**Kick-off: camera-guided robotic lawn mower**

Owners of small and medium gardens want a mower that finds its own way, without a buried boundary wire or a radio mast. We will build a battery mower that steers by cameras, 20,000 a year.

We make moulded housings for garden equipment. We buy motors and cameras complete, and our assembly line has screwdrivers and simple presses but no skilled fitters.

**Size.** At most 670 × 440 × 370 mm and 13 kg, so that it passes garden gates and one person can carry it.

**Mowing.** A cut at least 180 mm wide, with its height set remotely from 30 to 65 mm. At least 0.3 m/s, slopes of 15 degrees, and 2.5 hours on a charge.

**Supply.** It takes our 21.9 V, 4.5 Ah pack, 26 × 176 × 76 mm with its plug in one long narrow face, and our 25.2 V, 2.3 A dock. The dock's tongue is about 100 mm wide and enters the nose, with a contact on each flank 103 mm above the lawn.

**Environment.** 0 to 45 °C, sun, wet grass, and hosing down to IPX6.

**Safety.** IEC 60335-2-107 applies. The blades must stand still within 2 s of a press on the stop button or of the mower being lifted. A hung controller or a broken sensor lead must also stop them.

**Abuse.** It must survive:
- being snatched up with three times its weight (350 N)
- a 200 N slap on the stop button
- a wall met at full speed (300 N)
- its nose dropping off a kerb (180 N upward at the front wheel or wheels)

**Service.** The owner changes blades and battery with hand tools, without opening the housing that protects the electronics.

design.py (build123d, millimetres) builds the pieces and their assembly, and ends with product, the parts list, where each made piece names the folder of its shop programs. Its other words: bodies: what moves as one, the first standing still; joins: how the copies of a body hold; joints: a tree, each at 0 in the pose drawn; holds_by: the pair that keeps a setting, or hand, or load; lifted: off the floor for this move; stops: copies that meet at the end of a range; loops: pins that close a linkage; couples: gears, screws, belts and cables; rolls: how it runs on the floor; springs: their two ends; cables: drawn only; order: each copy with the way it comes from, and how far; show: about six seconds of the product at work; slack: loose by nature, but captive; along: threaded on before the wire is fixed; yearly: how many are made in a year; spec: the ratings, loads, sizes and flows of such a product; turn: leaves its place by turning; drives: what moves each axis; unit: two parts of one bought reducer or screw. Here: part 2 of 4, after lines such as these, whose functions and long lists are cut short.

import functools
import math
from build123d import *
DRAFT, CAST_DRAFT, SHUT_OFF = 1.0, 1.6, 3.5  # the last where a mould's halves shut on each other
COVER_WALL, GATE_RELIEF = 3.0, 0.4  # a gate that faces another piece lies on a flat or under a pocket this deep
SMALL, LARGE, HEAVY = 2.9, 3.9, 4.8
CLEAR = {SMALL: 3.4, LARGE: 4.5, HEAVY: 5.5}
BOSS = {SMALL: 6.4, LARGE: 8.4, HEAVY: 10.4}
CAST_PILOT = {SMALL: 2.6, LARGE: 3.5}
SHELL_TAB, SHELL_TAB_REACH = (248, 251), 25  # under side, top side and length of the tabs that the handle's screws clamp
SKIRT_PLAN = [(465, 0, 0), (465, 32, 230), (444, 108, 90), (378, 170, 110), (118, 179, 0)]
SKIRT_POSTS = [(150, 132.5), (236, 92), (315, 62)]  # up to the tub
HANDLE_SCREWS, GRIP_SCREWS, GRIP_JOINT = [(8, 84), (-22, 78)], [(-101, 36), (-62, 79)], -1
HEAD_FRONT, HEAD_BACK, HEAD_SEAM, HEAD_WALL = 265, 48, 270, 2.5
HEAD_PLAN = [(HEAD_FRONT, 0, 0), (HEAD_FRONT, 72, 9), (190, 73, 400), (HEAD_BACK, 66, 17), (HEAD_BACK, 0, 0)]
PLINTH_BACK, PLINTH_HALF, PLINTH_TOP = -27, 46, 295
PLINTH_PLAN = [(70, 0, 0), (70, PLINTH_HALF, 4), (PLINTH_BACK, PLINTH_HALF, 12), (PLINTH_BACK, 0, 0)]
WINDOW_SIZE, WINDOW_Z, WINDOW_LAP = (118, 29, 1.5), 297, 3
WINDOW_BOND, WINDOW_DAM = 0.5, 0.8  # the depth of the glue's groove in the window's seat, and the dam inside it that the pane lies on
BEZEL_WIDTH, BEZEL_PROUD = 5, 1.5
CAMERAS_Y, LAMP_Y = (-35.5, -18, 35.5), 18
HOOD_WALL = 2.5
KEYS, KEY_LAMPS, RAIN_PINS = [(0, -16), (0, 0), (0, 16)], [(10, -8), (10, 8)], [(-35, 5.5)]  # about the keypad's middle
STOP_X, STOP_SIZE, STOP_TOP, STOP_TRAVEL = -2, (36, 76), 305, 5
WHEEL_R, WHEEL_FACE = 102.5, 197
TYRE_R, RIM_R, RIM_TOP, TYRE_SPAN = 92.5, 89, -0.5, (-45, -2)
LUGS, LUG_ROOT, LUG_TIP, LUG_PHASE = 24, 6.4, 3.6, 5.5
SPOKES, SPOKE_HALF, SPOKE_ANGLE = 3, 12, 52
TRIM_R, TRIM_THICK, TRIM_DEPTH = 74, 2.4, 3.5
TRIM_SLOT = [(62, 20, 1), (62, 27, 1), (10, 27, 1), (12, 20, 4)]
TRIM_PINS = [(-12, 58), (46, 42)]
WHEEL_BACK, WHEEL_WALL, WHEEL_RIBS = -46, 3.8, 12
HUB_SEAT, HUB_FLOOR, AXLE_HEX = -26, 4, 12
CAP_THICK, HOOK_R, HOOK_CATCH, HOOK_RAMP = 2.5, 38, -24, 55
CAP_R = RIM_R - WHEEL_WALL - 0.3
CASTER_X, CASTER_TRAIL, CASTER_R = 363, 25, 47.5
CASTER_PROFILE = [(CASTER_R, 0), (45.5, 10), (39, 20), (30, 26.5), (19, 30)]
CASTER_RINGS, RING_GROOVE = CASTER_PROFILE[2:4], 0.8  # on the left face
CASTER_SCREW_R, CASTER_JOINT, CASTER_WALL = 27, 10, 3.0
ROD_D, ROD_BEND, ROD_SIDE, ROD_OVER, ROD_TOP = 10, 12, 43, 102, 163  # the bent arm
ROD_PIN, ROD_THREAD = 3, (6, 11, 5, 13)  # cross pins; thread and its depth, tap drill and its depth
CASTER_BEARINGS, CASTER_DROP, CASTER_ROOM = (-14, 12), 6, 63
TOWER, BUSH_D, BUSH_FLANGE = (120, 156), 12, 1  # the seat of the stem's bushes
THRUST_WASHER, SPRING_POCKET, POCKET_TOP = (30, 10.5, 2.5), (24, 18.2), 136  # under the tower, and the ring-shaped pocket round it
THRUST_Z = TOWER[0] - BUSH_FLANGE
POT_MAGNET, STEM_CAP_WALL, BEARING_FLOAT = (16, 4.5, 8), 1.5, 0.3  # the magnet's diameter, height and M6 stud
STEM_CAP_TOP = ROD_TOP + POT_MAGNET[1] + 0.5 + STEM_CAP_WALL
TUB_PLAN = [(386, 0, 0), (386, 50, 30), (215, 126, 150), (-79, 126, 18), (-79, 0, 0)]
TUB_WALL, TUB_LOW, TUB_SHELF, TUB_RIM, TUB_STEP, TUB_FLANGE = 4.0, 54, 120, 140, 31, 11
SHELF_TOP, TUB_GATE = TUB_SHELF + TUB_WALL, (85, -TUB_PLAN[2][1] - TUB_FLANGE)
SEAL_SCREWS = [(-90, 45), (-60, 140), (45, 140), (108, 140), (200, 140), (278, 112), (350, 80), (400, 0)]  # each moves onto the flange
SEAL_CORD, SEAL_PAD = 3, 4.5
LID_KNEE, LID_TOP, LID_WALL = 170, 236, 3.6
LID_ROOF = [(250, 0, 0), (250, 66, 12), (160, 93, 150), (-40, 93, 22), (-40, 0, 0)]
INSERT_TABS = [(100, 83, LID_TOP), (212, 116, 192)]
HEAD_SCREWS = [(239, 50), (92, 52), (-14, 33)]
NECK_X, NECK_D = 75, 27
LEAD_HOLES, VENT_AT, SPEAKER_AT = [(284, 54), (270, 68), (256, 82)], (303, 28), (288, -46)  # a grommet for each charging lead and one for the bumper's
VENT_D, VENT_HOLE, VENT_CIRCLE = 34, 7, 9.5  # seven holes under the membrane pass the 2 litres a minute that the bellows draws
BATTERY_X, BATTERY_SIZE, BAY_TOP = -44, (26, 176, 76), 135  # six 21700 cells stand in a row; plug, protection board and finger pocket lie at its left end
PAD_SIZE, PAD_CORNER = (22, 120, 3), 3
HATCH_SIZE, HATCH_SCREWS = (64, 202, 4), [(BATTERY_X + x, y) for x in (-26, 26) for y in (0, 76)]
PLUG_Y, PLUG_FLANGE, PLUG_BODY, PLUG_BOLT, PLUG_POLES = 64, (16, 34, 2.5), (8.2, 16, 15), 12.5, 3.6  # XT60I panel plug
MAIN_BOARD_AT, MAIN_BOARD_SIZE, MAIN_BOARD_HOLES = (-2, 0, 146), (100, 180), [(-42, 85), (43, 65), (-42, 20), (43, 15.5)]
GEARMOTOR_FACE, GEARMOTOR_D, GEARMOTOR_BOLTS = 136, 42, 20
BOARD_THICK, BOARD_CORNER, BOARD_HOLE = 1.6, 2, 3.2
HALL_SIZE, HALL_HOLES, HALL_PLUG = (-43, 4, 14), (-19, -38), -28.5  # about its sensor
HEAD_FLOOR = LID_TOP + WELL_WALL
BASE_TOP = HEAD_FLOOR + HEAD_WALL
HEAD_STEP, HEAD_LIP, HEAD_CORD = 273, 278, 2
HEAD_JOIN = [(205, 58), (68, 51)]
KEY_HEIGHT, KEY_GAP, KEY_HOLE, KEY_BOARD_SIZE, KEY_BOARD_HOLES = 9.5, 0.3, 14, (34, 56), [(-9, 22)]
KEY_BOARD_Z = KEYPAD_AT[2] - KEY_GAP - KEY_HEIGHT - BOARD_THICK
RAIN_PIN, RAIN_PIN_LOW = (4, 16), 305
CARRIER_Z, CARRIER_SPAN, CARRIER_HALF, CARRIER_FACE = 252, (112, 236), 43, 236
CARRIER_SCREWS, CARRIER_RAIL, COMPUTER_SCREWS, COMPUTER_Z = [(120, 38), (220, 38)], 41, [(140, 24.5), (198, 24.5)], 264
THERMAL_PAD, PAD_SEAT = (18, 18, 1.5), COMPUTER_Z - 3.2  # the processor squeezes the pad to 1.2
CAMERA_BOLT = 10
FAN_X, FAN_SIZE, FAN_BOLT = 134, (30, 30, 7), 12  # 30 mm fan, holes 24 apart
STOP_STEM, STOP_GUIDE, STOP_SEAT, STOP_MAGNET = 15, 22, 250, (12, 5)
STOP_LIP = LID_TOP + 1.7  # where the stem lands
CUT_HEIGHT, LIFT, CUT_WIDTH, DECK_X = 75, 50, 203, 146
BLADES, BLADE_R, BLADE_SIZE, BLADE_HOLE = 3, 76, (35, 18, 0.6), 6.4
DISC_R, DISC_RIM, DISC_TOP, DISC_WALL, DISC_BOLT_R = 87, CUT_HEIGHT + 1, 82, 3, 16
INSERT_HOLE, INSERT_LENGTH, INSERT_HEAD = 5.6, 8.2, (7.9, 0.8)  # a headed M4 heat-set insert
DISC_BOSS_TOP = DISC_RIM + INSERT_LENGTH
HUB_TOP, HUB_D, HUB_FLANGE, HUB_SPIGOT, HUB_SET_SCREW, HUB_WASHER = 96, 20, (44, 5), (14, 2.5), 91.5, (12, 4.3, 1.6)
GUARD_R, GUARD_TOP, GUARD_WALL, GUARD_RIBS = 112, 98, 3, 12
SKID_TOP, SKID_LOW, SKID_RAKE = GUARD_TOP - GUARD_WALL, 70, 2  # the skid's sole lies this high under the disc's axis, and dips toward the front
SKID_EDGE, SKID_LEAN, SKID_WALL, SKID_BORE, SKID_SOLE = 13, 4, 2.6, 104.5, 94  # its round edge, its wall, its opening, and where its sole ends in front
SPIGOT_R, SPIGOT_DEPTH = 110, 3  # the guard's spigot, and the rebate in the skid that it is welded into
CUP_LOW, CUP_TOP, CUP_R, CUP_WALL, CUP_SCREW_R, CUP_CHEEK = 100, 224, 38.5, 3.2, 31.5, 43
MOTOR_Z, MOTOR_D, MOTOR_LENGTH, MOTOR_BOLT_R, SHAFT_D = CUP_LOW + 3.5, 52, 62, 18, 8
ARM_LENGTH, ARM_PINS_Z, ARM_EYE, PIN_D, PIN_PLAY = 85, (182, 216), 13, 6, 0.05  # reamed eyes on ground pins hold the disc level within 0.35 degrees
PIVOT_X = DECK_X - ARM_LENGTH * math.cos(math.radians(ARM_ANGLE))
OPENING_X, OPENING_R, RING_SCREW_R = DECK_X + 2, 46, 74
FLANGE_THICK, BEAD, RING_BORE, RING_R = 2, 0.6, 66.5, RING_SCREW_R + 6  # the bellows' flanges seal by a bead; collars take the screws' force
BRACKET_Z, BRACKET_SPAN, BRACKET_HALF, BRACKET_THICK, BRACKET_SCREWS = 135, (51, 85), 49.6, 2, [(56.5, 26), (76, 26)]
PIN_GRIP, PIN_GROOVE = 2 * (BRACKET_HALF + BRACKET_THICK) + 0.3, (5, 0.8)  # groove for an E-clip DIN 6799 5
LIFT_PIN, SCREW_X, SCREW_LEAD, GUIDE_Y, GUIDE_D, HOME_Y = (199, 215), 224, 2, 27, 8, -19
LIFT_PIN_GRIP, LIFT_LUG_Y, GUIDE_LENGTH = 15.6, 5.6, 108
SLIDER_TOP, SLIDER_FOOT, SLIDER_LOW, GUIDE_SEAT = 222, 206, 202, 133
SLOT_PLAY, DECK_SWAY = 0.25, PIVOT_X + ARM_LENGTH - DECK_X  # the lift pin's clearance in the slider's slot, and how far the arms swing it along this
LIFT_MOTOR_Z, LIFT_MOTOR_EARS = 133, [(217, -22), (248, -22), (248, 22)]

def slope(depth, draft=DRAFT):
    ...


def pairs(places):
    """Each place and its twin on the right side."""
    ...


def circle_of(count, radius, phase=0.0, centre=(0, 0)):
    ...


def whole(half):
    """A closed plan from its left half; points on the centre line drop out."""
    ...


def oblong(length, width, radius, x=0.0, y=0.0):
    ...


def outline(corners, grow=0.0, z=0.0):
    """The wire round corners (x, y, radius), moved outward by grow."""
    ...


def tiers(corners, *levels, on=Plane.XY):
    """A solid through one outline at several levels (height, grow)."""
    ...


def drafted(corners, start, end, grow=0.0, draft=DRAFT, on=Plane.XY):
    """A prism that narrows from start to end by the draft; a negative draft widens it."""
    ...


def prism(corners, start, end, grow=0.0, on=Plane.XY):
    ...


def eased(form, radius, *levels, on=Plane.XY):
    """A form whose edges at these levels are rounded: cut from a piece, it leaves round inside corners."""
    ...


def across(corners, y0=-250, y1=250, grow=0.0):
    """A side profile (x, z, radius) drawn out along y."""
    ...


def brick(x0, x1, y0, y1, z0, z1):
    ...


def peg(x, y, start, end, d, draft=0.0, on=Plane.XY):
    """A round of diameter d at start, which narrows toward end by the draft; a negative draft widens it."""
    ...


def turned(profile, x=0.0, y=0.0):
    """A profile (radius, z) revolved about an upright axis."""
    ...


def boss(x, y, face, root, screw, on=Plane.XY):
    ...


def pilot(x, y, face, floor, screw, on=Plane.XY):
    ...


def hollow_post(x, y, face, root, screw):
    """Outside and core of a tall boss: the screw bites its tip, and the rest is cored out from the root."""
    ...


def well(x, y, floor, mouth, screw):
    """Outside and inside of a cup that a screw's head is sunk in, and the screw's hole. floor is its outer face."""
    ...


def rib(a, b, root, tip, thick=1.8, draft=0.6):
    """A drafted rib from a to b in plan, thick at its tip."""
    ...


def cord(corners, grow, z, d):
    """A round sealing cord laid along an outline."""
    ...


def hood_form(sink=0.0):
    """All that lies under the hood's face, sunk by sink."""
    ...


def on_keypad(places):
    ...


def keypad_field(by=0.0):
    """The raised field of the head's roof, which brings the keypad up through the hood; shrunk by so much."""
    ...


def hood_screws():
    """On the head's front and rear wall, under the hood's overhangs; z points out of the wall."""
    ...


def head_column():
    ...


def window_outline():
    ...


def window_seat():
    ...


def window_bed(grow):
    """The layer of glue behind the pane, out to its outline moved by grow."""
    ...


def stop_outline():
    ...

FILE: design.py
def head_top_room(wall):
    return drafted(whole(HEAD_PLAN), HEAD_SEAM - 1, 340, -1.68 * wall) & hood_form(HOOD_WALL + 0.6 + wall)


def plinth_room(wall):
    return drafted(whole(PLINTH_PLAN), HEAD_SEAM - 1, PLINTH_TOP - wall, -wall) - drafted(oblong(60, 200, 0, HEAD_BACK + 30), PLINTH_TOP, HEAD_SEAM - 2, wall - HEAD_WALL, 0.6)


def make_head_top():
    outsides, insides, holes = zip(*(well(x, y, HEAD_STEP, 335, LARGE) for x, y in pairs(HEAD_JOIN)))
    board_top, board_screws, rain_pins = KEY_BOARD_Z + BOARD_THICK, on_keypad(pairs(KEY_BOARD_HOLES)), on_keypad(pairs(RAIN_PINS))
    hanging = [*(drafted(oblong(19, BOSS[SMALL], 1, x, y), z - BOSS[SMALL] / 2, 335, draft=-0.6) for x, y, z in (at.origin for at in hood_screws())),
               *(boss(x, y, board_top, 330, SMALL) for x, y in board_screws), *(peg(x, y, RAIN_PIN_LOW + 7, 330, 8, -DRAFT) for x, y in rain_pins)]
    with BuildPart() as top:
        add(head_column() & hood_form(HOOD_WALL + 0.6))
        add([keypad_field(), drafted(whole(PLINTH_PLAN), HEAD_SEAM, PLINTH_TOP)])
        fillet(top.edges().sort_by_distance((HEAD_BACK, 0, PLINTH_TOP))[0], HEAD_WALL / 2)
        add(tiers(window_outline(), (window_seat() + 0.4, BEZEL_WIDTH), (HEAD_FRONT + BEZEL_PROUD, BEZEL_WIDTH - 1), on=Plane.YZ))
        room = head_top_room(HEAD_WALL)
        add(room.fillet(HEAD_WALL / 2, room.edges().filter_by(lambda e: e.bounding_box().min.Z > HEAD_SEAM)) + keypad_field(HEAD_WALL) - list(outsides) - hanging, mode=Mode.SUBTRACT)
        add(drafted(whole(HEAD_PLAN), HEAD_SEAM - 1, HEAD_STEP + 0.75 * HEAD_CORD, -1.95) - list(outsides), mode=Mode.SUBTRACT)
        add([eased(plinth_room(HEAD_WALL), HEAD_WALL / 2, PLINTH_TOP - HEAD_WALL), *insides, *holes, prism(stop_outline(), PLINTH_TOP - 4, PLINTH_TOP + 1, 0.4)], mode=Mode.SUBTRACT)
        add(tiers(window_outline(), (window_seat(), 0.4), (window_seat() + WINDOW_SIZE[2], 0.4), (HEAD_FRONT + BEZEL_PROUD, 2.2), on=Plane.YZ), mode=Mode.SUBTRACT)
        add(prism(window_outline(), HEAD_FRONT - 8, HEAD_FRONT, -WINDOW_LAP, Plane.YZ), mode=Mode.SUBTRACT)
        add(window_bed(0.4) - window_bed(WINDOW_DAM - WINDOW_LAP), mode=Mode.SUBTRACT)
        add([*(pilot(0, 0, 0.5, -7.8, SMALL, at) for at in hood_screws()), *(pilot(x, y, board_top, board_top + 7, SMALL) for x, y in board_screws)], mode=Mode.SUBTRACT)
        for places, d in ((on_keypad(KEYS), KEY_HOLE), (on_keypad(KEY_LAMPS), 4), (rain_pins, RAIN_PIN[0] + 0.1)):
            add([peg(x, y, RAIN_PIN_LOW, 330, d) for x, y in places], mode=Mode.SUBTRACT)
    return top.part


def stop_board_at():
    """The stop sensor hangs face down inside the sealed lid, and reads the cap's magnet through the roof."""
    return Plane((STOP_X, 0, LID_TOP - LID_WALL - 1), x_dir=(-1, 0, 0), z_dir=(0, 0, -1))


def head_base_room(by=0.0):
    return drafted(whole(HEAD_PLAN), HEAD_LIP + 1, BASE_TOP - by, by - 6, CAST_DRAFT)


def tail_column():
    """The tail plate's outline, drafted up to the parting."""
    return drafted(whole(PLINTH_PLAN), HEAD_FLOOR, HEAD_STEP, -2.7, -SHUT_OFF)


def make_head_base():
    """A die-cast tray that gives the computer's heat to the open air. Its lip carries the head's seal, and its tail plate guides the stop cap"""
    root, rear, front = BASE_TOP - 1, CARRIER_SCREWS[0][0], CARRIER_SCREWS[-1][0]
    with BuildPart() as base:
        add(drafted(whole(HEAD_PLAN), HEAD_STEP, HEAD_FLOOR, -2.3, 1.4))
        add(drafted(whole(HEAD_PLAN), HEAD_STEP, HEAD_LIP, -4.5, 2.2))
        add(tail_column() - across([(-50, BASE_TOP, 0), (HEAD_BACK + 1.8, BASE_TOP, 0), (HEAD_BACK + 2.3, HEAD_STEP, 0), (HEAD_BACK + 2.3, HEAD_STEP + 1, 0), (-50, HEAD_STEP + 1, 0)]))
        posts = [peg(x, y, HEAD_STEP, root, 11, -CAST_DRAFT) + rib((x, y), (x, y + math.copysign(20, y)), root, HEAD_STEP - 2, 2.4, CAST_DRAFT) for x, y in pairs(HEAD_JOIN)]
        add(head_base_room() - posts, mode=Mode.SUBTRACT)
        for side in (1, -1):
            add(rib((PLINTH_BACK + 9, side * (PLINTH_HALF - 6)), (HEAD_BACK + 3, side * (PLINTH_HALF - 6)), root, BASE_TOP + 14, draft=2.5))
            add(rib((rear, side * CARRIER_RAIL), (front, side * CARRIER_RAIL), root, CARRIER_Z, 3, 3))
        add([peg(x, y, CARRIER_Z, root, 7, -3) for x, y in pairs(CARRIER_SCREWS)])
        add([peg(NECK_X, 0, end, root, NECK_D + 9.6, -4) for end in (LID_TOP + 0.2, BASE_TOP + 2)])
        add([peg(STOP_X, 0, end, root, STOP_GUIDE, -3) for end in (LID_TOP + 0.2, STOP_SEAT)])
        add([peg(x, y, HEAD_STEP - 1.15, HEAD_STEP, 8.2) for x, y in pairs(HEAD_JOIN)], mode=Mode.SUBTRACT)  # for O-rings 5 x 1.5
        add(peg(NECK_X, 0, LID_TOP + 4.2, LID_TOP, NECK_D + 4.4, -4), mode=Mode.SUBTRACT)  # for an O-ring 26 x 3
        add([peg(STOP_X, 0, STOP_LIP, STOP_SEAT, STOP_STEM + 0.6, -3), peg(STOP_X, 0, LID_TOP, STOP_LIP, STOP_MAGNET[0] + 0.8)], mode=Mode.SUBTRACT)
        for x, y in pairs(HEAD_JOIN):
            add([peg(x, y, HEAD_STEP - 1, HEAD_STEP - 11.5, CAST_PILOT[LARGE], 1.5), peg(x, y, HEAD_STEP - 14, HEAD_FLOOR, 5.4, -2.2)], mode=Mode.SUBTRACT)
        add([peg(x, y, CARRIER_Z, CARRIER_Z - 7.5, CAST_PILOT[SMALL], 1.5) for x, y in pairs(CARRIER_SCREWS)], mode=Mode.SUBTRACT)
        with Locations([(x, y, HEAD_FLOOR) for x, y in pairs(HEAD_SCREWS)]):
            Cylinder(CLEAR[LARGE] / 2, 2 * HEAD_WALL + 1, mode=Mode.SUBTRACT)
        add([peg(NECK_X, 0, BASE_TOP + 3, HEAD_FLOOR - 1, NECK_D + 0.5, -2), *(peg(STOP_X - x, 0, BASE_TOP + 1, HEAD_FLOOR - 1, BOSS[SMALL] + 2.5, -2) for x in HALL_HOLES)], mode=Mode.SUBTRACT)
    return base.part


def head_seal_line():
    return whole(HEAD_PLAN), -3.25


def make_head_seal():
    return cord(*head_seal_line(), HEAD_STEP + 0.375 * HEAD_CORD, HEAD_CORD)


def stop_magnet_z():
    """The sensor sees 29 mT with the cap up and 80 with it down; the stop trips at 53."""
    return LID_TOP + 0.2 + STOP_TRAVEL


def make_stop_cap():
    """Its long stem runs in the head's tail plate, so that a blow on either end moves it straight down."""
    flange, magnet_top = PLINTH_TOP - HEAD_WALL, stop_magnet_z() + STOP_MAGNET[1]
    with BuildPart() as cap:
        add(drafted(stop_outline(), flange, STOP_TOP, draft=3))
        fillet(cap.edges().group_by(Axis.Z)[-1], 3)
        add(prism(stop_outline(), flange - 2, flange, 2.5))
        add(eased(drafted(stop_outline(), flange - 3, STOP_TOP - HEAD_WALL, -2.1, 3), HEAD_WALL / 2, STOP_TOP - HEAD_WALL), mode=Mode.SUBTRACT)
        add(peg(STOP_X, 0, STOP_LIP + STOP_TRAVEL, STOP_TOP - 1, STOP_STEM, -0.55))
        add([peg(STOP_X, 0, stop_magnet_z(), magnet_top, STOP_MAGNET[0] + 0.1), peg(STOP_X, 0, magnet_top, STOP_TOP - HEAD_WALL, STOP_MAGNET[0] - 0.8, 0.55)], mode=Mode.SUBTRACT)
    return cap.part


def fan_screws():
    return [(FAN_X + way * FAN_BOLT, -way * FAN_BOLT) for way in (1, -1)]


def carrier_holes():
    """For the M2.5 screws of cameras and lamp."""
    return [peg(y, WINDOW_Z + z, CARRIER_FACE + 1, CARRIER_FACE - 5, 2.9, on=Plane.YZ) for y in (*CAMERAS_Y, LAMP_Y) for z in (CAMERA_BOLT, -CAMERA_BOLT)]


def make_carrier():
    """One casting holds the cameras in line, and leads the computer's heat to the base's two rails"""
    rear, front = CARRIER_SPAN
    top, middle = WINDOW_Z + CAMERA_BOLT + 5, (COMPUTER_SCREWS[0][0] + COMPUTER_SCREWS[1][0]) / 2
    with BuildPart() as carrier:
        add(prism([(front, CARRIER_HALF + 2, 0), (rear, CARRIER_HALF, 6), (rear, -CARRIER_HALF, 6), (front, -CARRIER_HALF - 2, 0)], CARRIER_Z, CARRIER_Z + 3))
        add(drafted(oblong(8, 2 * CARRIER_HALF + 3, 0, front + 0.4), CARRIER_Z + 1, top, draft=0.8) & brick(0, front, -60, 60, 0, 400))
        for y in (-6, 6):
            add(rib((front - 26, y), (front - 2, y), CARRIER_Z + 1, top, 1.8) & across([(front - 24, CARRIER_Z, 0), (front, CARRIER_Z, 0), (front, top - 8, 0), (front - 2, top - 8, 0)]))
        add([drafted(oblong(76, 1.6, 0.6, middle, y), CARRIER_Z - 8, CARRIER_Z + 1, draft=-3) for y in (-36, -28, -20, 20, 28, 36)])
        add(drafted(oblong(24, 24, 3, middle), COMPUTER_Z - 2.3, CARRIER_Z + 1, draft=-4))
        add([drafted(oblong(18, 18, 1.5, middle), COMPUTER_Z - 6, CARRIER_Z - 1, draft=-4), drafted(oblong(*THERMAL_PAD[:2], 1, middle), PAD_SEAT, COMPUTER_Z, 0.15, -10)], mode=Mode.SUBTRACT)
        add([peg(x, y, COMPUTER_Z, CARRIER_Z + 1, 6.4, -2) for x, y in pairs(COMPUTER_SCREWS)])
        add([peg(x, y, COMPUTER_Z, COMPUTER_Z - 8.5, CAST_PILOT[SMALL], 1.2) for x, y in pairs(COMPUTER_SCREWS)], mode=Mode.SUBTRACT)
        add([peg(x, y, CARRIER_Z - 1, CARRIER_Z + 4, CLEAR[SMALL]) for x, y in pairs(CARRIER_SCREWS)], mode=Mode.SUBTRACT)
        add([peg(x, y, CARRIER_Z + 7, CARRIER_Z + 1, 6, -2) for x, y in fan_screws()])
        add([peg(FAN_X, 0, CARRIER_Z + 3, CARRIER_Z, 26, 3), *(peg(x, y, CARRIER_Z + 7, CARRIER_Z, 2.7, 1.2) for x, y in fan_screws()), *carrier_holes()], mode=Mode.SUBTRACT)
    return carrier.part


# ---------------------------------------------------------------- drive wheels

def sector(grow, z):
    """The outline of a trim between two spokes, the first of which runs along x."""
    half, radius = SPOKE_HALF - grow, TRIM_R + grow
    with BuildSketch(Plane.XY.offset(z)) as sketch:
        apex, far = Vector(half / math.tan(math.pi / SPOKES), half), Vector(2 * radius, 0)
        Polygon(apex, apex + far, apex + far.rotate(Axis.Z, 180 / SPOKES), apex + far.rotate(Axis.Z, 360 / SPOKES), align=None)
        Circle(radius, mode=Mode.INTERSECT)
        fillet(sketch.vertices(), 4 + grow)
    return sketch.sketch.face().outer_wire()


def sector_tiers(*levels):
    return Solid.make_loft([sector(grow, z) for z, grow in levels], ruled=True)


def rim_radius(z):
    return RIM_R - slope(z, 0.8)


def hook_places():
    return [Rot(0, 0, (k + 0.5) * 360 / SPOKES) for k in range(SPOKES)]


def make_wheel():
    """Rim, back disc, ribs, hexagon hub and the three towers that the cap's hooks catch in"""
    inside, rib_top = WHEEL_BACK + WHEEL_WALL, -TRIM_DEPTH - CAP_THICK
    hexagon = [(x, y, 0) for x, y in circle_of(6, (AXLE_HEX + 0.1) / math.sqrt(3))]
    with BuildPart() as wheel:
        with BuildSketch(Plane.XZ) as section:
            corner = (rim_radius(inside) - WHEEL_WALL, inside)
            Polygon((0, WHEEL_BACK), (rim_radius(WHEEL_BACK), WHEEL_BACK), (rim_radius(RIM_TOP), RIM_TOP), (RIM_R - WHEEL_WALL, RIM_TOP), corner, (0, inside), align=None)
            fillet(section.vertices().sort_by_distance((*corner, 0))[0], WHEEL_WALL / 2)
        revolve(axis=Axis.Z)
        add(peg(0, 0, HUB_SEAT + HUB_FLOOR, inside - 1, 20, -0.6))
        for k, (x, y) in enumerate(circle_of(WHEEL_RIBS, 1)):
            start = 9 if k % 2 else HOOK_R + 14
            web = rib((start * x, start * y), (86.2 * x, 86.2 * y), inside - 1, rib_top, 1.8)
            add(web - peg(0, 0, HUB_SEAT + HUB_FLOOR - 1, 0, 21, -72))
        for place in hook_places():
            add(place * drafted(oblong(14, 15, 3, HOOK_R), HOOK_CATCH + 2.5, inside - 1, draft=-DRAFT))
            add([place * drafted(oblong(9.4, 10.8, 1, HOOK_R), HOOK_CATCH, WHEEL_BACK - 1, draft=-DRAFT), place * prism(oblong(4.4, 9, 0.5, HOOK_R - 0.9), HOOK_CATCH - 1, 0)], mode=Mode.SUBTRACT)
        add([drafted(hexagon, HUB_SEAT, WHEEL_BACK - 1, draft=-0.55), peg(0, 0, HUB_SEAT - 1, 0, 6.6)], mode=Mode.SUBTRACT)
    return wheel.part


def make_tyre():
    """Two staggered rows of lugs on a band that is moulded onto the rim."""
    inner, outer = TYRE_SPAN
    middle = (inner + outer) / 2
    lug = [(TYRE_R - 1, -LUG_ROOT / 2, 0), (WHEEL_R, -LUG_TIP / 2, 0), (WHEEL_R, LUG_TIP / 2, 0), (TYRE_R - 1, LUG_ROOT / 2, 0)]
    with BuildPart() as tyre:
        with BuildSketch(Plane.XZ):
            Polygon((rim_radius(inner), inner), (TYRE_R - 0.4, inner), (TYRE_R, middle), (TYRE_R - 0.4, outer), (rim_radius(outer), outer), align=None)
        revolve(axis=Axis.Z)
        rows = [(drafted(lug, middle, end, -0.02, 0.6), phase) for end, phase in ((outer, LUG_PHASE), (inner, LUG_PHASE + 180 / LUGS))]
        add([one.rotate(Axis.Z, phase + 360 * k / LUGS) for one, phase in rows for k in range(LUGS)])
    return tyre.part


def trim_pins(hand):
    """Where a trim's pins stand; the left trim mirrors the right about the sector's middle."""
    axis = Vector(1, 0).rotate(Axis.Z, 180 / SPOKES)
    spots = [Vector(x, y) for x, y in TRIM_PINS]
    return [(p.X, p.Y) for p in (spots if hand > 0 else [axis * (2 * p.dot(axis)) - p for p in spots])]


def hook_window():
    """Opens the cap over a hook's barb; the trim hides it. Its floor is the barb's ramp, which lets go when the cap is levered off."""
    drop = math.tan(math.radians(90 - HOOK_RAMP))
    over_ramp = across([(HOOK_R - 1, HOOK_CATCH + 2.2 * drop, 0), (HOOK_R + 5, HOOK_CATCH - 3.8 * drop, 0), (HOOK_R + 5, 2, 0), (HOOK_R - 1, 2, 0)])
    return drafted(oblong(2.2, 8.8, 0, HOOK_R + 2.2), HOOK_CATCH - 2, 1, draft=-SHUT_OFF) & over_ramp


def make_wheel_cap():
    """The black face: three spokes and a ring round three sunk fields."""
    floor = -TRIM_DEPTH - CAP_THICK
    hook = across([(HOOK_R - 2.4, floor + 1, 0), (HOOK_R - 0.8, HOOK_CATCH - 3.5, 0), (HOOK_R + 0.3, HOOK_CATCH - 3.5, 0), (HOOK_R + 2.0, HOOK_CATCH - 0.9, 0),
                   (HOOK_R + 2.0, floor + 1, 0)]) & drafted(oblong(20, 8.4, 0, HOOK_R), floor + 1, -40, draft=0.6)
    with BuildPart() as cap:
        Cylinder(CAP_R, CAP_THICK, align=(Align.CENTER, Align.CENTER, Align.MAX))
        with PolarLocations(0, SPOKES):
            add(sector_tiers((floor, 1.5), (-1, 5.9)))
        fillet([e for e in cap.edges().filter_by_position(Axis.Z, -CAP_THICK - 0.01, -CAP_THICK + 0.01) if e.length < math.pi * RIM_R], CAP_THICK / 2)
        with PolarLocations(0, SPOKES):
            add(eased(sector_tiers((-TRIM_DEPTH, 0.6), (0.5, 4.0)), CAP_THICK / 2, -TRIM_DEPTH), mode=Mode.SUBTRACT)
        for place in hook_places():
            add(place * hook)
            add(place * hook_window(), mode=Mode.SUBTRACT)
        for k in range(SPOKES):
            add([peg(x, y, floor - 1, 0, 3.2).rotate(Axis.Z, 360 * k / SPOKES) for x, y in trim_pins(1) + trim_pins(-1)], mode=Mode.SUBTRACT)
        split(bisect_by=Plane.YZ.offset(CAP_R - GATE_RELIEF), keep=Keep.BOTTOM)
    return cap.part


def wheel_trim():
    top = TRIM_THICK - TRIM_DEPTH
    with BuildPart() as trim:
        add(sector_tiers((-TRIM_DEPTH, 0), (top - 0.8, 0), (top, -0.9)))
        add(tiers(TRIM_SLOT, (-TRIM_DEPTH - 1, 0), (1 - TRIM_DEPTH, 0), (top + 0.2, 4)), mode=Mode.SUBTRACT)
        add([peg(x, y, top - 1, -TRIM_DEPTH - CAP_THICK, 3) for x, y in trim_pins(1)])
    return trim.part


def make_right_trim():
    return wheel_trim()


def make_left_trim():
    return mirror(wheel_trim(), Plane.XZ.rotated((0, 0, 180 / SPOKES)))

# ---------------------------------------------------------------- tub and lid

@functools.cache
def seal_screws():
    line = outline(whole(TUB_PLAN), TUB_FLANGE - 4.6)
    return pairs([(round(p.X, 1), round(p.Y, 1)) for p in (line.closest_points(Vertex(x, y, 0))[0] for x, y in SEAL_SCREWS)])


def ring_screws():
    return circle_of(6, RING_SCREW_R, 30, (OPENING_X, 0))


def gearmotor_plane(side):
    """On the gearmotor's flange; z points out along the axle."""
    return Plane((0, side * GEARMOTOR_FACE, WHEEL_R), x_dir=(1, 0, 0), z_dir=(0, side, 0))


def gearmotor_bolts():
    return [(x, y) for x, y, _ in oblong(2 * GEARMOTOR_BOLTS, 2 * GEARMOTOR_BOLTS, 0)]


def caster_board_at():
    return Vector(CASTER_X, 0, STEM_CAP_TOP + 0.2)


def vent_holes():
    return [VENT_AT, *circle_of(6, VENT_CIRCLE, 0, VENT_AT)]


def speaker_screws():
    return [(SPEAKER_AT[0] + x, SPEAKER_AT[1]) for x in (-25, 25)]


def speaker_holes():
    return [SPEAKER_AT, *circle_of(6, 7.2, 0, SPEAKER_AT), *circle_of(12, 14.4, 0, SPEAKER_AT)]


def main_board_screws():
    return [(MAIN_BOARD_AT[0] + x, y) for x, y in pairs(MAIN_BOARD_HOLES)]


def plug_screws():
    return [(BATTERY_X, PLUG_Y + y) for y in (PLUG_BOLT, -PLUG_BOLT)]


def battery_bay(by=0.0):
    return drafted(oblong(*BATTERY_SIZE[:2], 3, BATTERY_X), BAY_TOP - 3 + by, TUB_LOW - 1, 0.5 + by, -0.7)


def under_shelf(by=0.0):
    """The open space under the tub's front, which the deck and the caster move in."""
    return drafted(oblong(500, 400, 0, TUB_STEP + 250), TUB_SHELF + by, 30, by, -DRAFT)


def tub_room(wall):
    room = drafted(whole(TUB_PLAN), TUB_RIM + 1, TUB_LOW + wall, -wall) - under_shelf(wall)
    floors = [room.faces().sort_by_distance(spot)[0] for spot in ((0, 0, TUB_LOW), (TUB_STEP, 0, WHEEL_R), (DECK_X, 0, TUB_SHELF))]
    room = room.fillet(wall / 2, [edge for face in floors for edge in face.edges()]) - battery_bay(0.75 * wall)
    room = room.fillet(wall / 2, room.faces().sort_by(Axis.Z)[0].inner_wires()[0].edges())
    return room - peg(CASTER_X, 0, POCKET_TOP + wall, TUB_SHELF - 1, SPRING_POCKET[0] + 2 * wall, -DRAFT)


def tub_bosses():
    """Bosses that stand in the tub: x, y, top, floor of the pilot hole, screw."""
    shelf = SHELF_TOP - 1
    return [*((x, y, BRACKET_Z, shelf, LARGE) for x, y in pairs(BRACKET_SCREWS)), *((x, y, LIFT_MOTOR_Z, shelf, SMALL) for x, y in LIFT_MOTOR_EARS),
            *((x, y, SHELF_TOP + 9, shelf, SMALL) for x, y in speaker_screws()),
            *((x, y, MAIN_BOARD_AT[2], shelf if x > TUB_STEP else BAY_TOP - 1, SMALL) for x, y in main_board_screws())]


def tub_underside_screws():
    """Blind holes for screws that come from below: x, y, face, screw."""
    return [*((x, y, TUB_SHELF, SMALL) for x, y in ring_screws()), *((x, y, TUB_SHELF, LARGE) for x, y in pairs(SKIRT_POSTS[1:])), *((x, y, TUB_LOW, LARGE) for x, y in pairs(HATCH_SCREWS)),
            *((x, y, BAY_TOP - 3, SMALL) for x, y in plug_screws())]


def make_tub():
    plan, board, apron_end = whole(TUB_PLAN), caster_board_at(), SKIRT_PLAN[-1][0] - 2
    between_aprons = drafted(oblong(400, 2 * (TUB_PLAN[2][1] - 4.4), 0, 200), TUB_SHELF, 30, draft=-0.6) + drafted(oblong(400, 400, 0, apron_end + 200), TUB_SHELF, 30, draft=-DRAFT)
    posts, cores = zip(*(hollow_post(board.X + x, 0, board.Z, SHELF_TOP - 1, SMALL) for x in HALL_HOLES))
    with BuildPart() as tub:
        add(drafted(plan, TUB_RIM, TUB_LOW) - eased(under_shelf() & between_aprons, TUB_WALL / 2, TUB_SHELF))
        add(tiers(plan, (TUB_RIM, TUB_FLANGE), (TUB_RIM - 3.8, TUB_FLANGE - 0.1), (TUB_RIM - 4, -1)))
        fillet(tub.edges().filter_by_position(Axis.Z, TUB_RIM - 4, TUB_RIM - 3.9, (True, True)).filter_by(lambda e: e.bounding_box().size.Z < 0.05), TUB_WALL / 2)
        add([boss(x, y, face, TUB_RIM - 1, LARGE) for places, face in ((seal_screws(), TUB_RIM - SEAL_PAD), (pairs(SKIRT_POSTS[:1]), TUB_SHELF)) for x, y in places])
        for side in (1, -1):
            seat = gearmotor_plane(side)
            add([peg(0, 0, 0, -13, GEARMOTOR_D + 8.6, -0.6, seat), *(boss(x, y, 0, -13, LARGE, seat) for x, y in gearmotor_bolts())])
        add(tub_room(TUB_WALL), mode=Mode.SUBTRACT)
        add([*(boss(x, y, top, root, screw) for x, y, top, root, screw in tub_bosses()), *(boss(x, y, face + 3 * screw + 3, face + 2, screw) for x, y, face, screw in tub_underside_screws())])
        add([*posts, peg(CASTER_X, 0, TOWER[1], POCKET_TOP + 1, 19, -0.6), peg(SCREW_X, GUIDE_Y, GUIDE_SEAT, SHELF_TOP - 1, GUIDE_D + 6.6, -0.6)])
        add(rib((LIFT_PIN[0] + 2.5, -6), (LIFT_PIN[0] + 2.5, 6), SHELF_TOP - 1, SLIDER_FOOT - LIFT, 2.4))
        add(peg(*SPEAKER_AT, SHELF_TOP + 1, SHELF_TOP - 1, 41) - peg(*SPEAKER_AT, SHELF_TOP + 3, SHELF_TOP - 2, 36))
        add(peg(CASTER_X, 0, POCKET_TOP, TUB_SHELF - 1, SPRING_POCKET[0], -DRAFT) - peg(CASTER_X, 0, TUB_SHELF - 2, POCKET_TOP + 1, SPRING_POCKET[1], -0.6), mode=Mode.SUBTRACT)
        add([eased(battery_bay(), 1.5, BAY_TOP - 3), peg(OPENING_X, 0, TUB_SHELF - 1, SHELF_TOP + 1, 2 * OPENING_R), *cores], mode=Mode.SUBTRACT)
        add(prism(plan, TUB_RIM - 0.77 * SEAL_CORD, TUB_RIM + 1, 1.6) - prism(plan, TUB_RIM - 5, TUB_RIM + 2, -2.1), mode=Mode.SUBTRACT)
        for side in (1, -1):
            seat = gearmotor_plane(side)
            add([peg(0, 0, 1, -18, GEARMOTOR_D + 1, 0.55, seat), peg(0, 0, 1, -1.5, GEARMOTOR_D + 6.6, on=seat), *(pilot(x, y, 1, -12.6, LARGE, seat) for x, y in gearmotor_bolts())], mode=Mode.SUBTRACT)
        add([*(pilot(x, y, top, root, screw) for x, y, top, root, screw in tub_bosses()), *(pilot(x, y, face, face + 3 * screw + 1, screw) for x, y, face, screw in tub_underside_screws()),
             *(peg(x, y, TUB_RIM - SEAL_PAD, TUB_RIM, CLEAR[LARGE], 0.6) for x, y in seal_screws()), *(pilot(x, y, TUB_SHELF, TUB_RIM - 3, LARGE) for x, y in pairs(SKIRT_POSTS[:1])),
             *(pilot(board.X + x, 0, board.Z, board.Z - 10, SMALL) for x in HALL_HOLES)], mode=Mode.SUBTRACT)
        add(peg(CASTER_X, 0, *TOWER, BUSH_D), mode=Mode.SUBTRACT)  # reamed H7 in one pass for both bushes
        add([peg(SCREW_X, GUIDE_Y, GUIDE_SEAT, SHELF_TOP, GUIDE_D + 0.1), peg(BATTERY_X, PLUG_Y, BAY_TOP - 4, BAY_TOP + 1, 12)], mode=Mode.SUBTRACT)
        add([peg(x, y, TUB_SHELF - 1, SHELF_TOP + 1, d) for (x, y), d in (*((spot, 8) for spot in LEAD_HOLES), *((spot, VENT_HOLE) for spot in vent_holes()), *((spot, 5) for spot in speaker_holes()))], mode=Mode.SUBTRACT)
    return tub.part


def make_main_seal():
    return cord(whole(TUB_PLAN), -0.25, TUB_RIM - 0.27 * SEAL_CORD, SEAL_CORD)


def lid_form(wall=0.0):
    """An upright band on the tub's plan, then a slope up to the roof; with a wall, the room inside."""
    plan, lean = whole(TUB_PLAN), slope(LID_KNEE - TUB_RIM, 2)
    return Solid.make_loft([outline(plan, -wall, TUB_RIM - wall), outline(plan, -lean - wall, LID_KNEE - 0.7 * wall), outline(whole(LID_ROOF), -0.55 * wall, LID_TOP - wall)], ruled=True)


def home_board_at():
    """The home sensor hangs face down from the lid's roof, over the slider's magnet."""
    return Plane((SCREW_X, HOME_Y, SLIDER_TOP + 5.6), x_dir=(0, 1, 0), z_dir=(0, 0, -1))


def make_lid():
    """It is screwed from below, so that it lifts off with shell, bonnet, handle and head."""
    plan, roof, boards = whole(TUB_PLAN), LID_TOP - LID_WALL, (home_board_at(), stop_board_at())
    screws = [*((x, y, LID_TOP, LARGE) for x, y in pairs(HEAD_SCREWS)), *((x, y, z, LARGE) for x, y, z in pairs(INSERT_TABS)), *((x, y, SHELL_TAB[0], HEAVY) for x, y in pairs(HANDLE_SCREWS))]
    hanging = [*(boss(x, y, top - (21 if top < LID_TOP else 14.4), top + 5, screw) for x, y, top, screw in screws if screw == LARGE), *(boss(x, 0, 0, -8, SMALL, at) for at in boards for x in HALL_HOLES),
               peg(SCREW_X, GUIDE_Y, SLIDER_TOP, LID_TOP, GUIDE_D + 5, -DRAFT)]
    with BuildPart() as lid:
        add(lid_form())
        add(drafted(plan, TUB_RIM - 2.5, TUB_RIM + 3.5, TUB_FLANGE + 2.3) - drafted(plan, TUB_RIM, TUB_RIM - 3, TUB_FLANGE + 0.3, -2))
        add(drafted(oblong(14, 2 * (0.3 + GATE_RELIEF), 0.5, *TUB_GATE), TUB_RIM, TUB_RIM - 3, draft=-2), mode=Mode.SUBTRACT)
        fillet(lid.faces().filter_by_position(Axis.Z, TUB_RIM + 3.49, TUB_RIM + 3.51)[0].inner_wires()[0].edges(), LID_WALL / 2)
        add([peg(NECK_X, 0, LID_TOP + 9, LID_TOP - 1, NECK_D - 0.3, -DRAFT), *(boss(x, y, top, top - 26, screw) for x, y, top, screw in screws if top != LID_TOP)])
        add([boss(x, 0, -9, -3, SMALL, stop_board_at()) for x in HALL_HOLES])
        add(eased(lid_form(LID_WALL), LID_WALL / 2, roof) - hanging, mode=Mode.SUBTRACT)
        add([peg(NECK_X, 0, LID_TOP + 10, roof - 1, NECK_D - 5, -DRAFT), peg(SCREW_X, GUIDE_Y, SLIDER_TOP - 1, SHELF_TOP + GUIDE_LENGTH + 0.3, GUIDE_D + 0.3, 0.6)], mode=Mode.SUBTRACT)
        add([*(pilot(x, y, top, top - (19 if top < LID_TOP else 12.4), screw) for x, y, top, screw in screws), *(pilot(x, 0, 0, -7, SMALL, at) for at in boards for x in HALL_HOLES)], mode=Mode.SUBTRACT)
        add([boss(x, y, TUB_RIM + 13, TUB_RIM + 1, LARGE) for x, y in seal_screws()])
        add([pilot(x, y, TUB_RIM, TUB_RIM + 10.5, LARGE) for x, y in seal_screws()], mode=Mode.SUBTRACT)
    return lid.part


def hatch_seal_line():
    return oblong(BATTERY_SIZE[0] + 10, BATTERY_SIZE[1] + 10, 8, BATTERY_X)


def make_hatch():
    length, width, thick = HATCH_SIZE
    with BuildPart() as hatch:
        add(drafted(oblong(length, width, 8, BATTERY_X), TUB_LOW, TUB_LOW - thick, draft=1.5))
        add(prism(hatch_seal_line(), TUB_LOW - 1.5, TUB_LOW, 1.3) - prism(hatch_seal_line(), TUB_LOW - 2, TUB_LOW + 1, -1.3), mode=Mode.SUBTRACT)
        add([peg(x, y, TUB_LOW, TUB_LOW - thick, CLEAR[LARGE], -DRAFT) for x, y in pairs(HATCH_SCREWS)], mode=Mode.SUBTRACT)
    return hatch.part


def make_hatch_seal():
    return cord(hatch_seal_line(), 0, TUB_LOW - 0.5, 2)


def battery_low():
    return BAY_TOP - 3 - BATTERY_SIZE[2]


def make_battery_pad():
    with BuildPart() as pad:
        with BuildSketch():
            RectangleRounded(*PAD_SIZE[:2], PAD_CORNER)
        extrude(amount=PAD_SIZE[2])
    return pad.part


# ---------------------------------------------------------------- caster

def caster_dome(side, sink=0.0):
    """One side of the wheel's body, sunk by sink."""
    spots = [(r - sink * (1 - (z / 34) ** 2), side * (z - sink * (z / CASTER_PROFILE[-1][1]) ** 2)) for r, z in CASTER_PROFILE]
    with BuildPart() as dome:
        with BuildSketch(Plane.XZ):
            with BuildLine():
                Spline(*spots, tangents=((-0.04, side), (-1, 0.15 * side)))
                Polyline(spots[-1], (0, spots[-1][1]), (0, 0), spots[0])
            make_face()
        revolve(axis=Axis.Z)
    return dome.part


def make_caster_hub():
    """The left half of the caster's wheel, which carries both bearings."""
    inner, outer = CASTER_BEARINGS
    screws = circle_of(4, CASTER_SCREW_R, 45)
    with BuildPart() as half:
        add(caster_dome(1))
        add(caster_dome(1, CASTER_WALL) - [peg(0, 0, 0, 40, 28.2, -0.6), peg(0, 0, outer + 4, 40, 30.6, -8), *(boss(x, y, CASTER_JOINT, 40, SMALL) for x, y in screws)], mode=Mode.SUBTRACT)
        add(peg(0, 0, inner, 0, 27.7, -DRAFT))
        seats = [turned([(0, floor), (10.92, floor), (10.92, floor + 2.9 * way), (10.99, floor + 6 * way), (0, floor + 6 * way)]) for floor, way in ((inner + 6, -1), (outer - BEARING_FLOAT, 1))]  # for 6900 bearings
        add([*seats, peg(0, 0, inner, outer, 19.4, -0.7), peg(0, 0, outer + 6 - BEARING_FLOAT, 31, 26, -8)], mode=Mode.SUBTRACT)
        add([pilot(x, y, CASTER_JOINT, 25.5, SMALL) for x, y in screws], mode=Mode.SUBTRACT)
        add([turned([(r, z - RING_GROOVE), (r + 3, z + 3), (r - 3, z + 6)]) for r, z in CASTER_RINGS], mode=Mode.SUBTRACT)
    return half.part


def make_caster_cover():
    outsides, insides, holes = zip(*(well(x, y, CASTER_JOINT, -32, SMALL) for x, y in circle_of(4, CASTER_SCREW_R, 45)))
    with BuildPart() as half:
        add(caster_dome(-1))
        add(caster_dome(-1, CASTER_WALL), mode=Mode.SUBTRACT)
        add([cup & (caster_dome(-1, CASTER_WALL / 2) + peg(0, 0, -1, CASTER_JOINT, 2 * CASTER_SCREW_R + 14)) for cup in outsides])
        add([*insides, *holes], mode=Mode.SUBTRACT)
    return half.part


def make_stem_cap():
    """Shuts the stem's tower off from the tub, over an O-ring 19 x 2; the sensor reads through its roof"""
    foot, roof = POCKET_TOP + TUB_WALL, STEM_CAP_TOP - STEM_CAP_WALL
    with BuildPart() as cap:
        with BuildSketch(Plane.XZ):
            Polygon((0, roof), (9.5, roof), (10, foot + 2.8), (11.2, foot + 2.8), (11.3, foot), (13.3, foot), (13.2, foot + 3.6), (12, foot + 5.2), (11.5, STEM_CAP_TOP), (0, STEM_CAP_TOP), align=None)
        revolve(axis=Axis.Z)
    return cap.part


def rod_path():
    """Corners of the caster's arm, about the swivel axis."""
    return [(0, 0, ROD_TOP), (0, 0, ROD_OVER), (-CASTER_TRAIL, ROD_SIDE, ROD_OVER), (-CASTER_TRAIL, ROD_SIDE, CASTER_R), (-CASTER_TRAIL, CASTER_BEARINGS[0] + 0.3, CASTER_R)]


def rod_ends():
    """Both end faces; z points into the rod."""
    return [Plane(rod_path()[0], z_dir=(0, 0, -1)), Plane(rod_path()[-1], z_dir=(0, 1, 0))]


def rod_pins():
    """The cross pins that take the thrust of the stem's washer and of the outer bearing."""
    stem_side = Vector(-CASTER_TRAIL, ROD_SIDE).normalized()
    return [Plane((0, 0, THRUST_Z - THRUST_WASHER[2] - ROD_PIN / 2), z_dir=stem_side), Plane((-CASTER_TRAIL, CASTER_BEARINGS[1] + 7.5, CASTER_R), z_dir=(0, 0, 1))]


def make_caster_arm():
    with BuildPart() as arm:
        with BuildLine():
            FilletPolyline(*rod_path(), radius=ROD_BEND)
        with BuildSketch(Plane.XY.offset(ROD_TOP)):
            Circle(ROD_D / 2)
        sweep()
        size, depth, drill, drilled = ROD_THREAD
        tapped = turned([(0, 0), (size / 2, 0), (size / 2, depth), (drill / 2, depth), (drill / 2, drilled), (0, drilled + 0.3 * drill)])
        add([*(end * tapped for end in rod_ends()), *(peg(0, 0, -8, 8, ROD_PIN, on=pin) for pin in rod_pins())], mode=Mode.SUBTRACT)
    return arm.part


# ---------------------------------------------------------------- deck and lift, the deck about the disc's axis

def cup_radius(z):
    return CUP_R + slope(z - CUP_LOW, 0.8)


def cup_screws():
    return circle_of(4, CUP_SCREW_R)


def motor_screws():
    return circle_of(4, MOTOR_BOLT_R, 45)


def pin_plane(x, z):
    """On a pivot; z points to the left."""
    return Plane((x, 0, z), x_dir=(1, 0, 0), z_dir=(0, 1, 0))


def cable_notch():
    return drafted(oblong(20, 9, 0, CUP_R), CUP_TOP - 18, CUP_TOP + 1, draft=-SHUT_OFF).rotate(Axis.Z, 50)


def make_cup(bore=PIN_D):
    floor, lug_x, lug_z = MOTOR_Z, LIFT_PIN[0] - DECK_X, LIFT_PIN[1]
    lug = across([(36, CUP_TOP, 0), (36, lug_z - 18, 0), (lug_x + 6, lug_z - 5, 4), (lug_x + 6, CUP_TOP, 0)])
    with BuildPart() as cup:
        add(peg(0, 0, CUP_LOW, CUP_TOP, 2 * CUP_R, -0.8))
        add([peg(0, 0, side * CUP_CHEEK, side * 36, ARM_EYE, -DRAFT, pin_plane(0, z)) for z in ARM_PINS_Z for side in (1, -1)])
        add([rib((30, y), (70, y), CUP_TOP, lug_z - 20, 3.6) & lug for y in (LIFT_LUG_Y, -LIFT_LUG_Y)])
        add(eased(peg(0, 0, floor, CUP_TOP + 1, 2 * (cup_radius(floor) - CUP_WALL), -0.8), CUP_WALL / 2, floor) - [boss(x, y, floor + 9, floor - 1, LARGE) for x, y in cup_screws()], mode=Mode.SUBTRACT)
        add([peg(0, 0, -60, 60, bore, on=pin_plane(0, z)) for z in ARM_PINS_Z], mode=Mode.SUBTRACT)
        add(peg(0, 0, -10, 10, PIN_D + 0.1, on=pin_plane(lug_x, lug_z)), mode=Mode.SUBTRACT)
        add(cable_notch(), mode=Mode.SUBTRACT)
        add(turned([(21.6, floor - 1.5), (24.3, floor - 1.5), (24.3, floor), (21.6, floor)]), mode=Mode.SUBTRACT)  # for an O-ring 44 x 2
        add([peg(0, 0, CUP_LOW - 1, floor + 1, 22.2), *(peg(x, y, CUP_LOW - 1, floor + 1, 4.5) for x, y in motor_screws())], mode=Mode.SUBTRACT)
        add([pilot(x, y, CUP_LOW, floor + 7, LARGE) for x, y in cup_screws()], mode=Mode.SUBTRACT)
    return cup.part


def make_arm(bore=PIN_D):
    """Two beams and a web; the root's eyes lie on the origin."""
    inside, outside, eye = CUP_CHEEK + 0.3, BRACKET_HALF - 0.3, ARM_EYE / 2
    with BuildPart() as arm:
        for side in (1, -1):
            section = [(side * (inside + 1.2), 0, 0), (side * (inside + 1.3), eye - 1, 0), (side * (outside - 1), eye - 1, 0), (side * (outside - 0.9), 0, 0), (side * (outside - 1), 1 - eye, 0), (side * (inside + 1.3), 1 - eye, 0)]
            add(prism(section, 0, ARM_LENGTH, on=Plane.YZ))
            for x, far in ((0, outside), (ARM_LENGTH, BRACKET_HALF + BRACKET_THICK)):
                add(peg(0, 0, side * inside, side * far, ARM_EYE, on=pin_plane(x, 0)))
        add(brick(22, 36, -inside - 2, inside + 2, -1.5, 1.5))
        add([rib((x, -inside - 2), (x, inside + 2), 0, tip, 2.2) for x in (22, 36) for tip in (4.5, -4.5)])
        add([peg(0, 0, -60, 60, bore, on=pin_plane(x, 0)) for x in (0, ARM_LENGTH)], mode=Mode.SUBTRACT)
    return arm.part


def pivots_z():
    return [z - LIFT / 2 for z in ARM_PINS_Z]


def bracket_cheek():
    """The outline of a cheek, x and z, above the bend."""
    rear, front = BRACKET_SPAN
    return [(front, BRACKET_Z, 0), (front, BRACKET_Z + 12, 0), (PIVOT_X + 8, pivots_z()[1] + 9, 5), (rear, pivots_z()[1] + 9, 5), (rear, BRACKET_Z, 0)]


def make_bracket():
    rear, front = BRACKET_SPAN
    with BuildPart() as bracket:
        with BuildSketch(Plane.YZ.offset(rear)):
            with Locations((0, BRACKET_Z)):
                RectangleRounded(2 * (BRACKET_HALF + BRACKET_THICK), 200, 2 * BRACKET_THICK, align=(Align.CENTER, Align.MIN))
            with Locations((0, BRACKET_Z + BRACKET_THICK)):
                RectangleRounded(2 * BRACKET_HALF, 190, BRACKET_THICK, align=(Align.CENTER, Align.MIN), mode=Mode.SUBTRACT)
        extrude(amount=front - rear)
        add(across(bracket_cheek()), mode=Mode.INTERSECT)
        add([peg(0, 0, -60, 60, PIN_D, on=pin_plane(PIVOT_X, z)) for z in pivots_z()], mode=Mode.SUBTRACT)
        add([peg(x, y, BRACKET_Z - 1, BRACKET_Z + 3, CLEAR[LARGE]) for x, y in pairs(BRACKET_SCREWS)], mode=Mode.SUBTRACT)
    return bracket.part


def pin_profile(grip, d):
    r, tip = d / 2, -grip - 3.5
    return [(0, tip), (r - 0.5, tip), (r, tip + 0.5), (r, 0), (5, 0), (5, 1.6), (4.6, 2), (0, 2)]


def clevis_pin(grip, d=PIN_D):
    with BuildPart() as pin:
        with BuildSketch(Plane.XZ):
            Polygon(*pin_profile(grip, d), align=None)
        revolve(axis=Axis.Z)
        add(peg(0, 0, -grip, -grip - PIN_GROOVE[1], 2 * PIN_D) - peg(0, 0, 0, -2 * grip, PIN_GROOVE[0]), mode=Mode.SUBTRACT)
    return pin.part


def make_pivot_pin():
    return clevis_pin(PIN_GRIP, PIN_D - PIN_PLAY)


def nut_screws():
    return [(SCREW_X, y) for y in (8, -8)]


def lift_slot(y0=-10, y1=10):
    """The level slot that the cup's pin sways in."""
    with BuildPart() as slot:
        with BuildSketch(Plane.XZ.offset(-y1)):
            with Locations((LIFT_PIN[0] + DECK_SWAY / 2, LIFT_PIN[1])):
                SlotCenterToCenter(DECK_SWAY + 1, PIN_D + SLOT_PLAY)
        extrude(amount=y1 - y0)
    return slot.part


def make_slider():
    """Carries the nut and runs on the guide rod. Its slot is shut all round the cup's pin, so that the screw pushes the deck down as well as up, and holds it at every height."""
    with BuildPart() as slider:
        add(drafted(oblong(15, GUIDE_Y - HOME_Y + 10, 5, SCREW_X, (GUIDE_Y + HOME_Y) / 2), SLIDER_TOP, SLIDER_TOP - 3))
        add([peg(SCREW_X, GUIDE_Y, SLIDER_LOW, SLIDER_TOP, 13.6, -0.6), peg(SCREW_X, HOME_Y, SLIDER_TOP - 5, SLIDER_TOP - 1, 9, -DRAFT), peg(SCREW_X, 0, SLIDER_FOOT, SLIDER_TOP - 1, 14.2, -0.6)])
        add([boss(*spot, SLIDER_TOP - 10, SLIDER_TOP - 1, SMALL) for spot in nut_screws()])
        add(rib((LIFT_PIN[0] - 7, 0), (SCREW_X - 5.5, 0), SLIDER_TOP, SLIDER_FOOT, 4.1))
        add(rib((SCREW_X, 10), (SCREW_X, GUIDE_Y - 5), SLIDER_TOP - 1, SLIDER_TOP - 10, 2))
        add(lift_slot(), mode=Mode.SUBTRACT)
        add([peg(SCREW_X, GUIDE_Y, SLIDER_LOW - 1, SLIDER_TOP + 1, GUIDE_D + 0.2, -0.5), peg(SCREW_X, 0, SLIDER_FOOT - 1, SLIDER_TOP + 1, 10.4, -0.55), peg(SCREW_X, HOME_Y, SLIDER_TOP - 3, SLIDER_TOP + 1, 6.1)], mode=Mode.SUBTRACT)
        add([pilot(*spot, SLIDER_TOP + 1, SLIDER_TOP - 10.5, SMALL) for spot in nut_screws()], mode=Mode.SUBTRACT)
    return slider.part


def bellows_folds():
    """The inner and the outer face of its wall, from the cup's flange up to the tub's."""
    rise, inner, outer = (TUB_SHELF - GUARD_TOP - 6) / 4, [], []
    for k in range(5):
        wide, narrow, r, out = (outer, inner, 63, 1) if k % 2 else (inner, outer, 44, -1)
        z = GUARD_TOP + 3 + k * rise
        wide += [(r + out, z - 1.5), (r + out, z + 1.5)]
        narrow += [(r - out, z - 0.5), (r - out, z + 0.5)]
    return inner, outer


def bead(radius, z, x=0.0):
    return turned([(radius - 1.2, z), (radius + 1.2, z), (radius + 0.4, z + BEAD), (radius - 0.4, z + BEAD)], x)


def make_bellows():
    (inner, outer), low, high, offset = bellows_folds(), GUARD_TOP, TUB_SHELF, OPENING_X - DECK_X
    foot, under = low + FLANGE_THICK, high - FLANGE_THICK
    with BuildPart() as bellows:
        with BuildSketch(Plane.XZ):
            Polygon((24, low), (45, low), *outer[1:-1], (45, under), (60, under), (60, high), (43, high), *inner[-2:0:-1], (43, foot), (24, foot), align=None)
        revolve(axis=Axis.Z)
        add([turned([(50, under), (RING_R, under), (RING_R, high), (50, high)], offset), bead(RING_BORE + 2, high, offset), bead(CUP_R - 1.9, foot)])
        add([peg(x, y, low - 1, foot + 1, 6.8) for x, y in cup_screws()], mode=Mode.SUBTRACT)
        add([peg(x - DECK_X, y, under - 1, high + 1, 6.2) for x, y in ring_screws()], mode=Mode.SUBTRACT)
    return bellows.part


def make_bellows_ring():
    with BuildPart() as ring:
        with BuildSketch(Plane.XZ):
            Polygon((RING_BORE, 0), (RING_BORE + 0.1, -3), (RING_R - 2.4, -3), (RING_R - 2.2, -9), (RING_R - 0.2, -9), (RING_R, 0), align=None)
        revolve(axis=Axis.Z)
        with Locations([(x - OPENING_X, y) for x, y in ring_screws()]):
            Cylinder(2.9, FLANGE_THICK, align=(Align.CENTER, Align.CENTER, Align.MIN))
            Cylinder(CLEAR[SMALL] / 2, 8, mode=Mode.SUBTRACT)
    return ring.part


def make_guard():
    """The ribbed roof over the blades; a spigot centres the skid that is welded under it."""
    with BuildPart() as guard:
        with BuildSketch(Plane.XZ):
            Polygon((24, GUARD_TOP), (GUARD_R - 1, GUARD_TOP), (GUARD_R, GUARD_TOP - 1), (GUARD_R, SKID_TOP), (24, SKID_TOP), align=None)
        revolve(axis=Axis.Z)
        with PolarLocations(0, GUARD_RIBS, 180 / GUARD_RIBS):
            add(rib((37.3, 0), (SPIGOT_R - 1.2, 0), SKID_TOP + 1, SKID_TOP - 7, 2) & across([(30, GUARD_TOP, 0), (30, SKID_TOP - 7, 0), (SPIGOT_R, SKID_TOP - 2.5, 0), (SPIGOT_R, GUARD_TOP, 0)]))
        add([turned([(r - 2.3, SKID_TOP + 1), (r - 2.1, SKID_TOP - depth), (r - 0.15, SKID_TOP - depth), (r, SKID_TOP + 1)]) for r, depth in ((38.4, 7), (SPIGOT_R, SPIGOT_DEPTH))])
        with Locations([(x, y, GUARD_TOP) for x, y in cup_screws()]):
            Cylinder(3.3, FLANGE_THICK, align=(Align.CENTER, Align.CENTER, Align.MIN))
            Cylinder(CLEAR[LARGE] / 2, 8, mode=Mode.SUBTRACT)
    return guard.part


def skid_bowl(sink=0.0):
    """All that lies inside the skid's face, sunk by sink."""
    depth, rise = SKID_TOP - SKID_LOW - sink, 12
    with BuildPart() as bowl:
        with BuildSketch(Plane.XZ) as section:
            corner = (GUARD_R - sink - slope(depth, SKID_LEAN), -depth)
            Polygon((0, -depth), corner, (GUARD_R - sink + slope(rise, SKID_LEAN), rise), (0, rise), align=None)
            fillet(section.vertices().sort_by_distance((*corner, 0))[0], SKID_EDGE - sink)
        revolve(axis=Axis.Z)
    return Pos(0, 0, SKID_TOP) * Rot(0, SKID_RAKE, 0) * bowl.part


def make_skid():
    """A ring round the blades whose lower edge curls in; in front it runs on under their tips as a sole, which slides over bumps."""
    with BuildPart() as skid:
        add(skid_bowl())
        add(skid_bowl(SKID_WALL), mode=Mode.SUBTRACT)
        add(peg(0, 0, SKID_TOP, SKID_LOW - 10, 2 * GUARD_R, 0.6), mode=Mode.INTERSECT)
        add(peg(0, 0, SKID_TOP, SKID_TOP - SPIGOT_DEPTH - 0.3, 2 * SPIGOT_R, 2), mode=Mode.SUBTRACT)
        with BuildSketch(Plane.XY.offset(SKID_LOW - 10)) as opening:
            Circle(SKID_BORE)
            with Locations((SKID_SOLE, 0)):
                Rectangle(GUARD_R, 2 * GUARD_R, align=(Align.MIN, Align.CENTER), mode=Mode.SUBTRACT)
            fillet(opening.vertices().group_by(Axis.X)[-1], 30)
        extrude(amount=25, taper=-DRAFT, mode=Mode.SUBTRACT)
    return skid.part


def blade_places():
    return circle_of(BLADES, BLADE_R)


def disc_screws():
    return circle_of(3, DISC_BOLT_R, 60)


def make_disc():
    with BuildPart() as disc:
        with BuildSketch(Plane.XZ):
            under = [(HUB_SPIGOT[0] / 2 + 0.05, DISC_TOP - DISC_WALL), (30, DISC_TOP - DISC_WALL), (46, DISC_RIM), (DISC_R, DISC_RIM)]
            Polygon(*under, *((r, z + DISC_WALL) for r, z in under[::-1]), align=None)
        revolve(axis=Axis.Z)
        add([peg(x, y, DISC_BOSS_TOP, DISC_RIM + 1, 12, -DRAFT) for x, y in blade_places()])
        with PolarLocations(0, BLADES):
            add(rib((36, 0), (BLADE_R - 4, 0), DISC_RIM + 2.6, DISC_RIM + 7))
        with Locations([(x, y, DISC_BOSS_TOP) for x, y in blade_places()]):
            Hole(INSERT_HOLE / 2)  # each insert hangs by its head, and the blade screw's shoulder bears on its brass end
        with Locations([(x, y, DISC_TOP) for x, y in disc_screws()]):
            Hole(2.25)
    return disc.part


def make_hub():
    (flange, flange_thick), (spigot, spigot_length) = HUB_FLANGE, HUB_SPIGOT
    with BuildPart() as hub:
        with BuildSketch(Plane.XZ):
            Polygon((SHAFT_D / 2, DISC_TOP - spigot_length), (spigot / 2 - 0.4, DISC_TOP - spigot_length), (spigot / 2, DISC_TOP - spigot_length + 0.4), (spigot / 2, DISC_TOP), (flange / 2, DISC_TOP),
                    (flange / 2, DISC_TOP + flange_thick), (HUB_D / 2, DISC_TOP + flange_thick), (HUB_D / 2, HUB_TOP - 0.5), (HUB_D / 2 - 0.5, HUB_TOP), (SHAFT_D / 2, HUB_TOP), align=None)
        revolve(axis=Axis.Z)
        with Locations([(x, y, HUB_TOP) for x, y in disc_screws()]):
            Hole(2)
        add(peg(0, HUB_SET_SCREW, 0, HUB_D, 4, on=Plane.YZ), mode=Mode.SUBTRACT)
    return hub.part
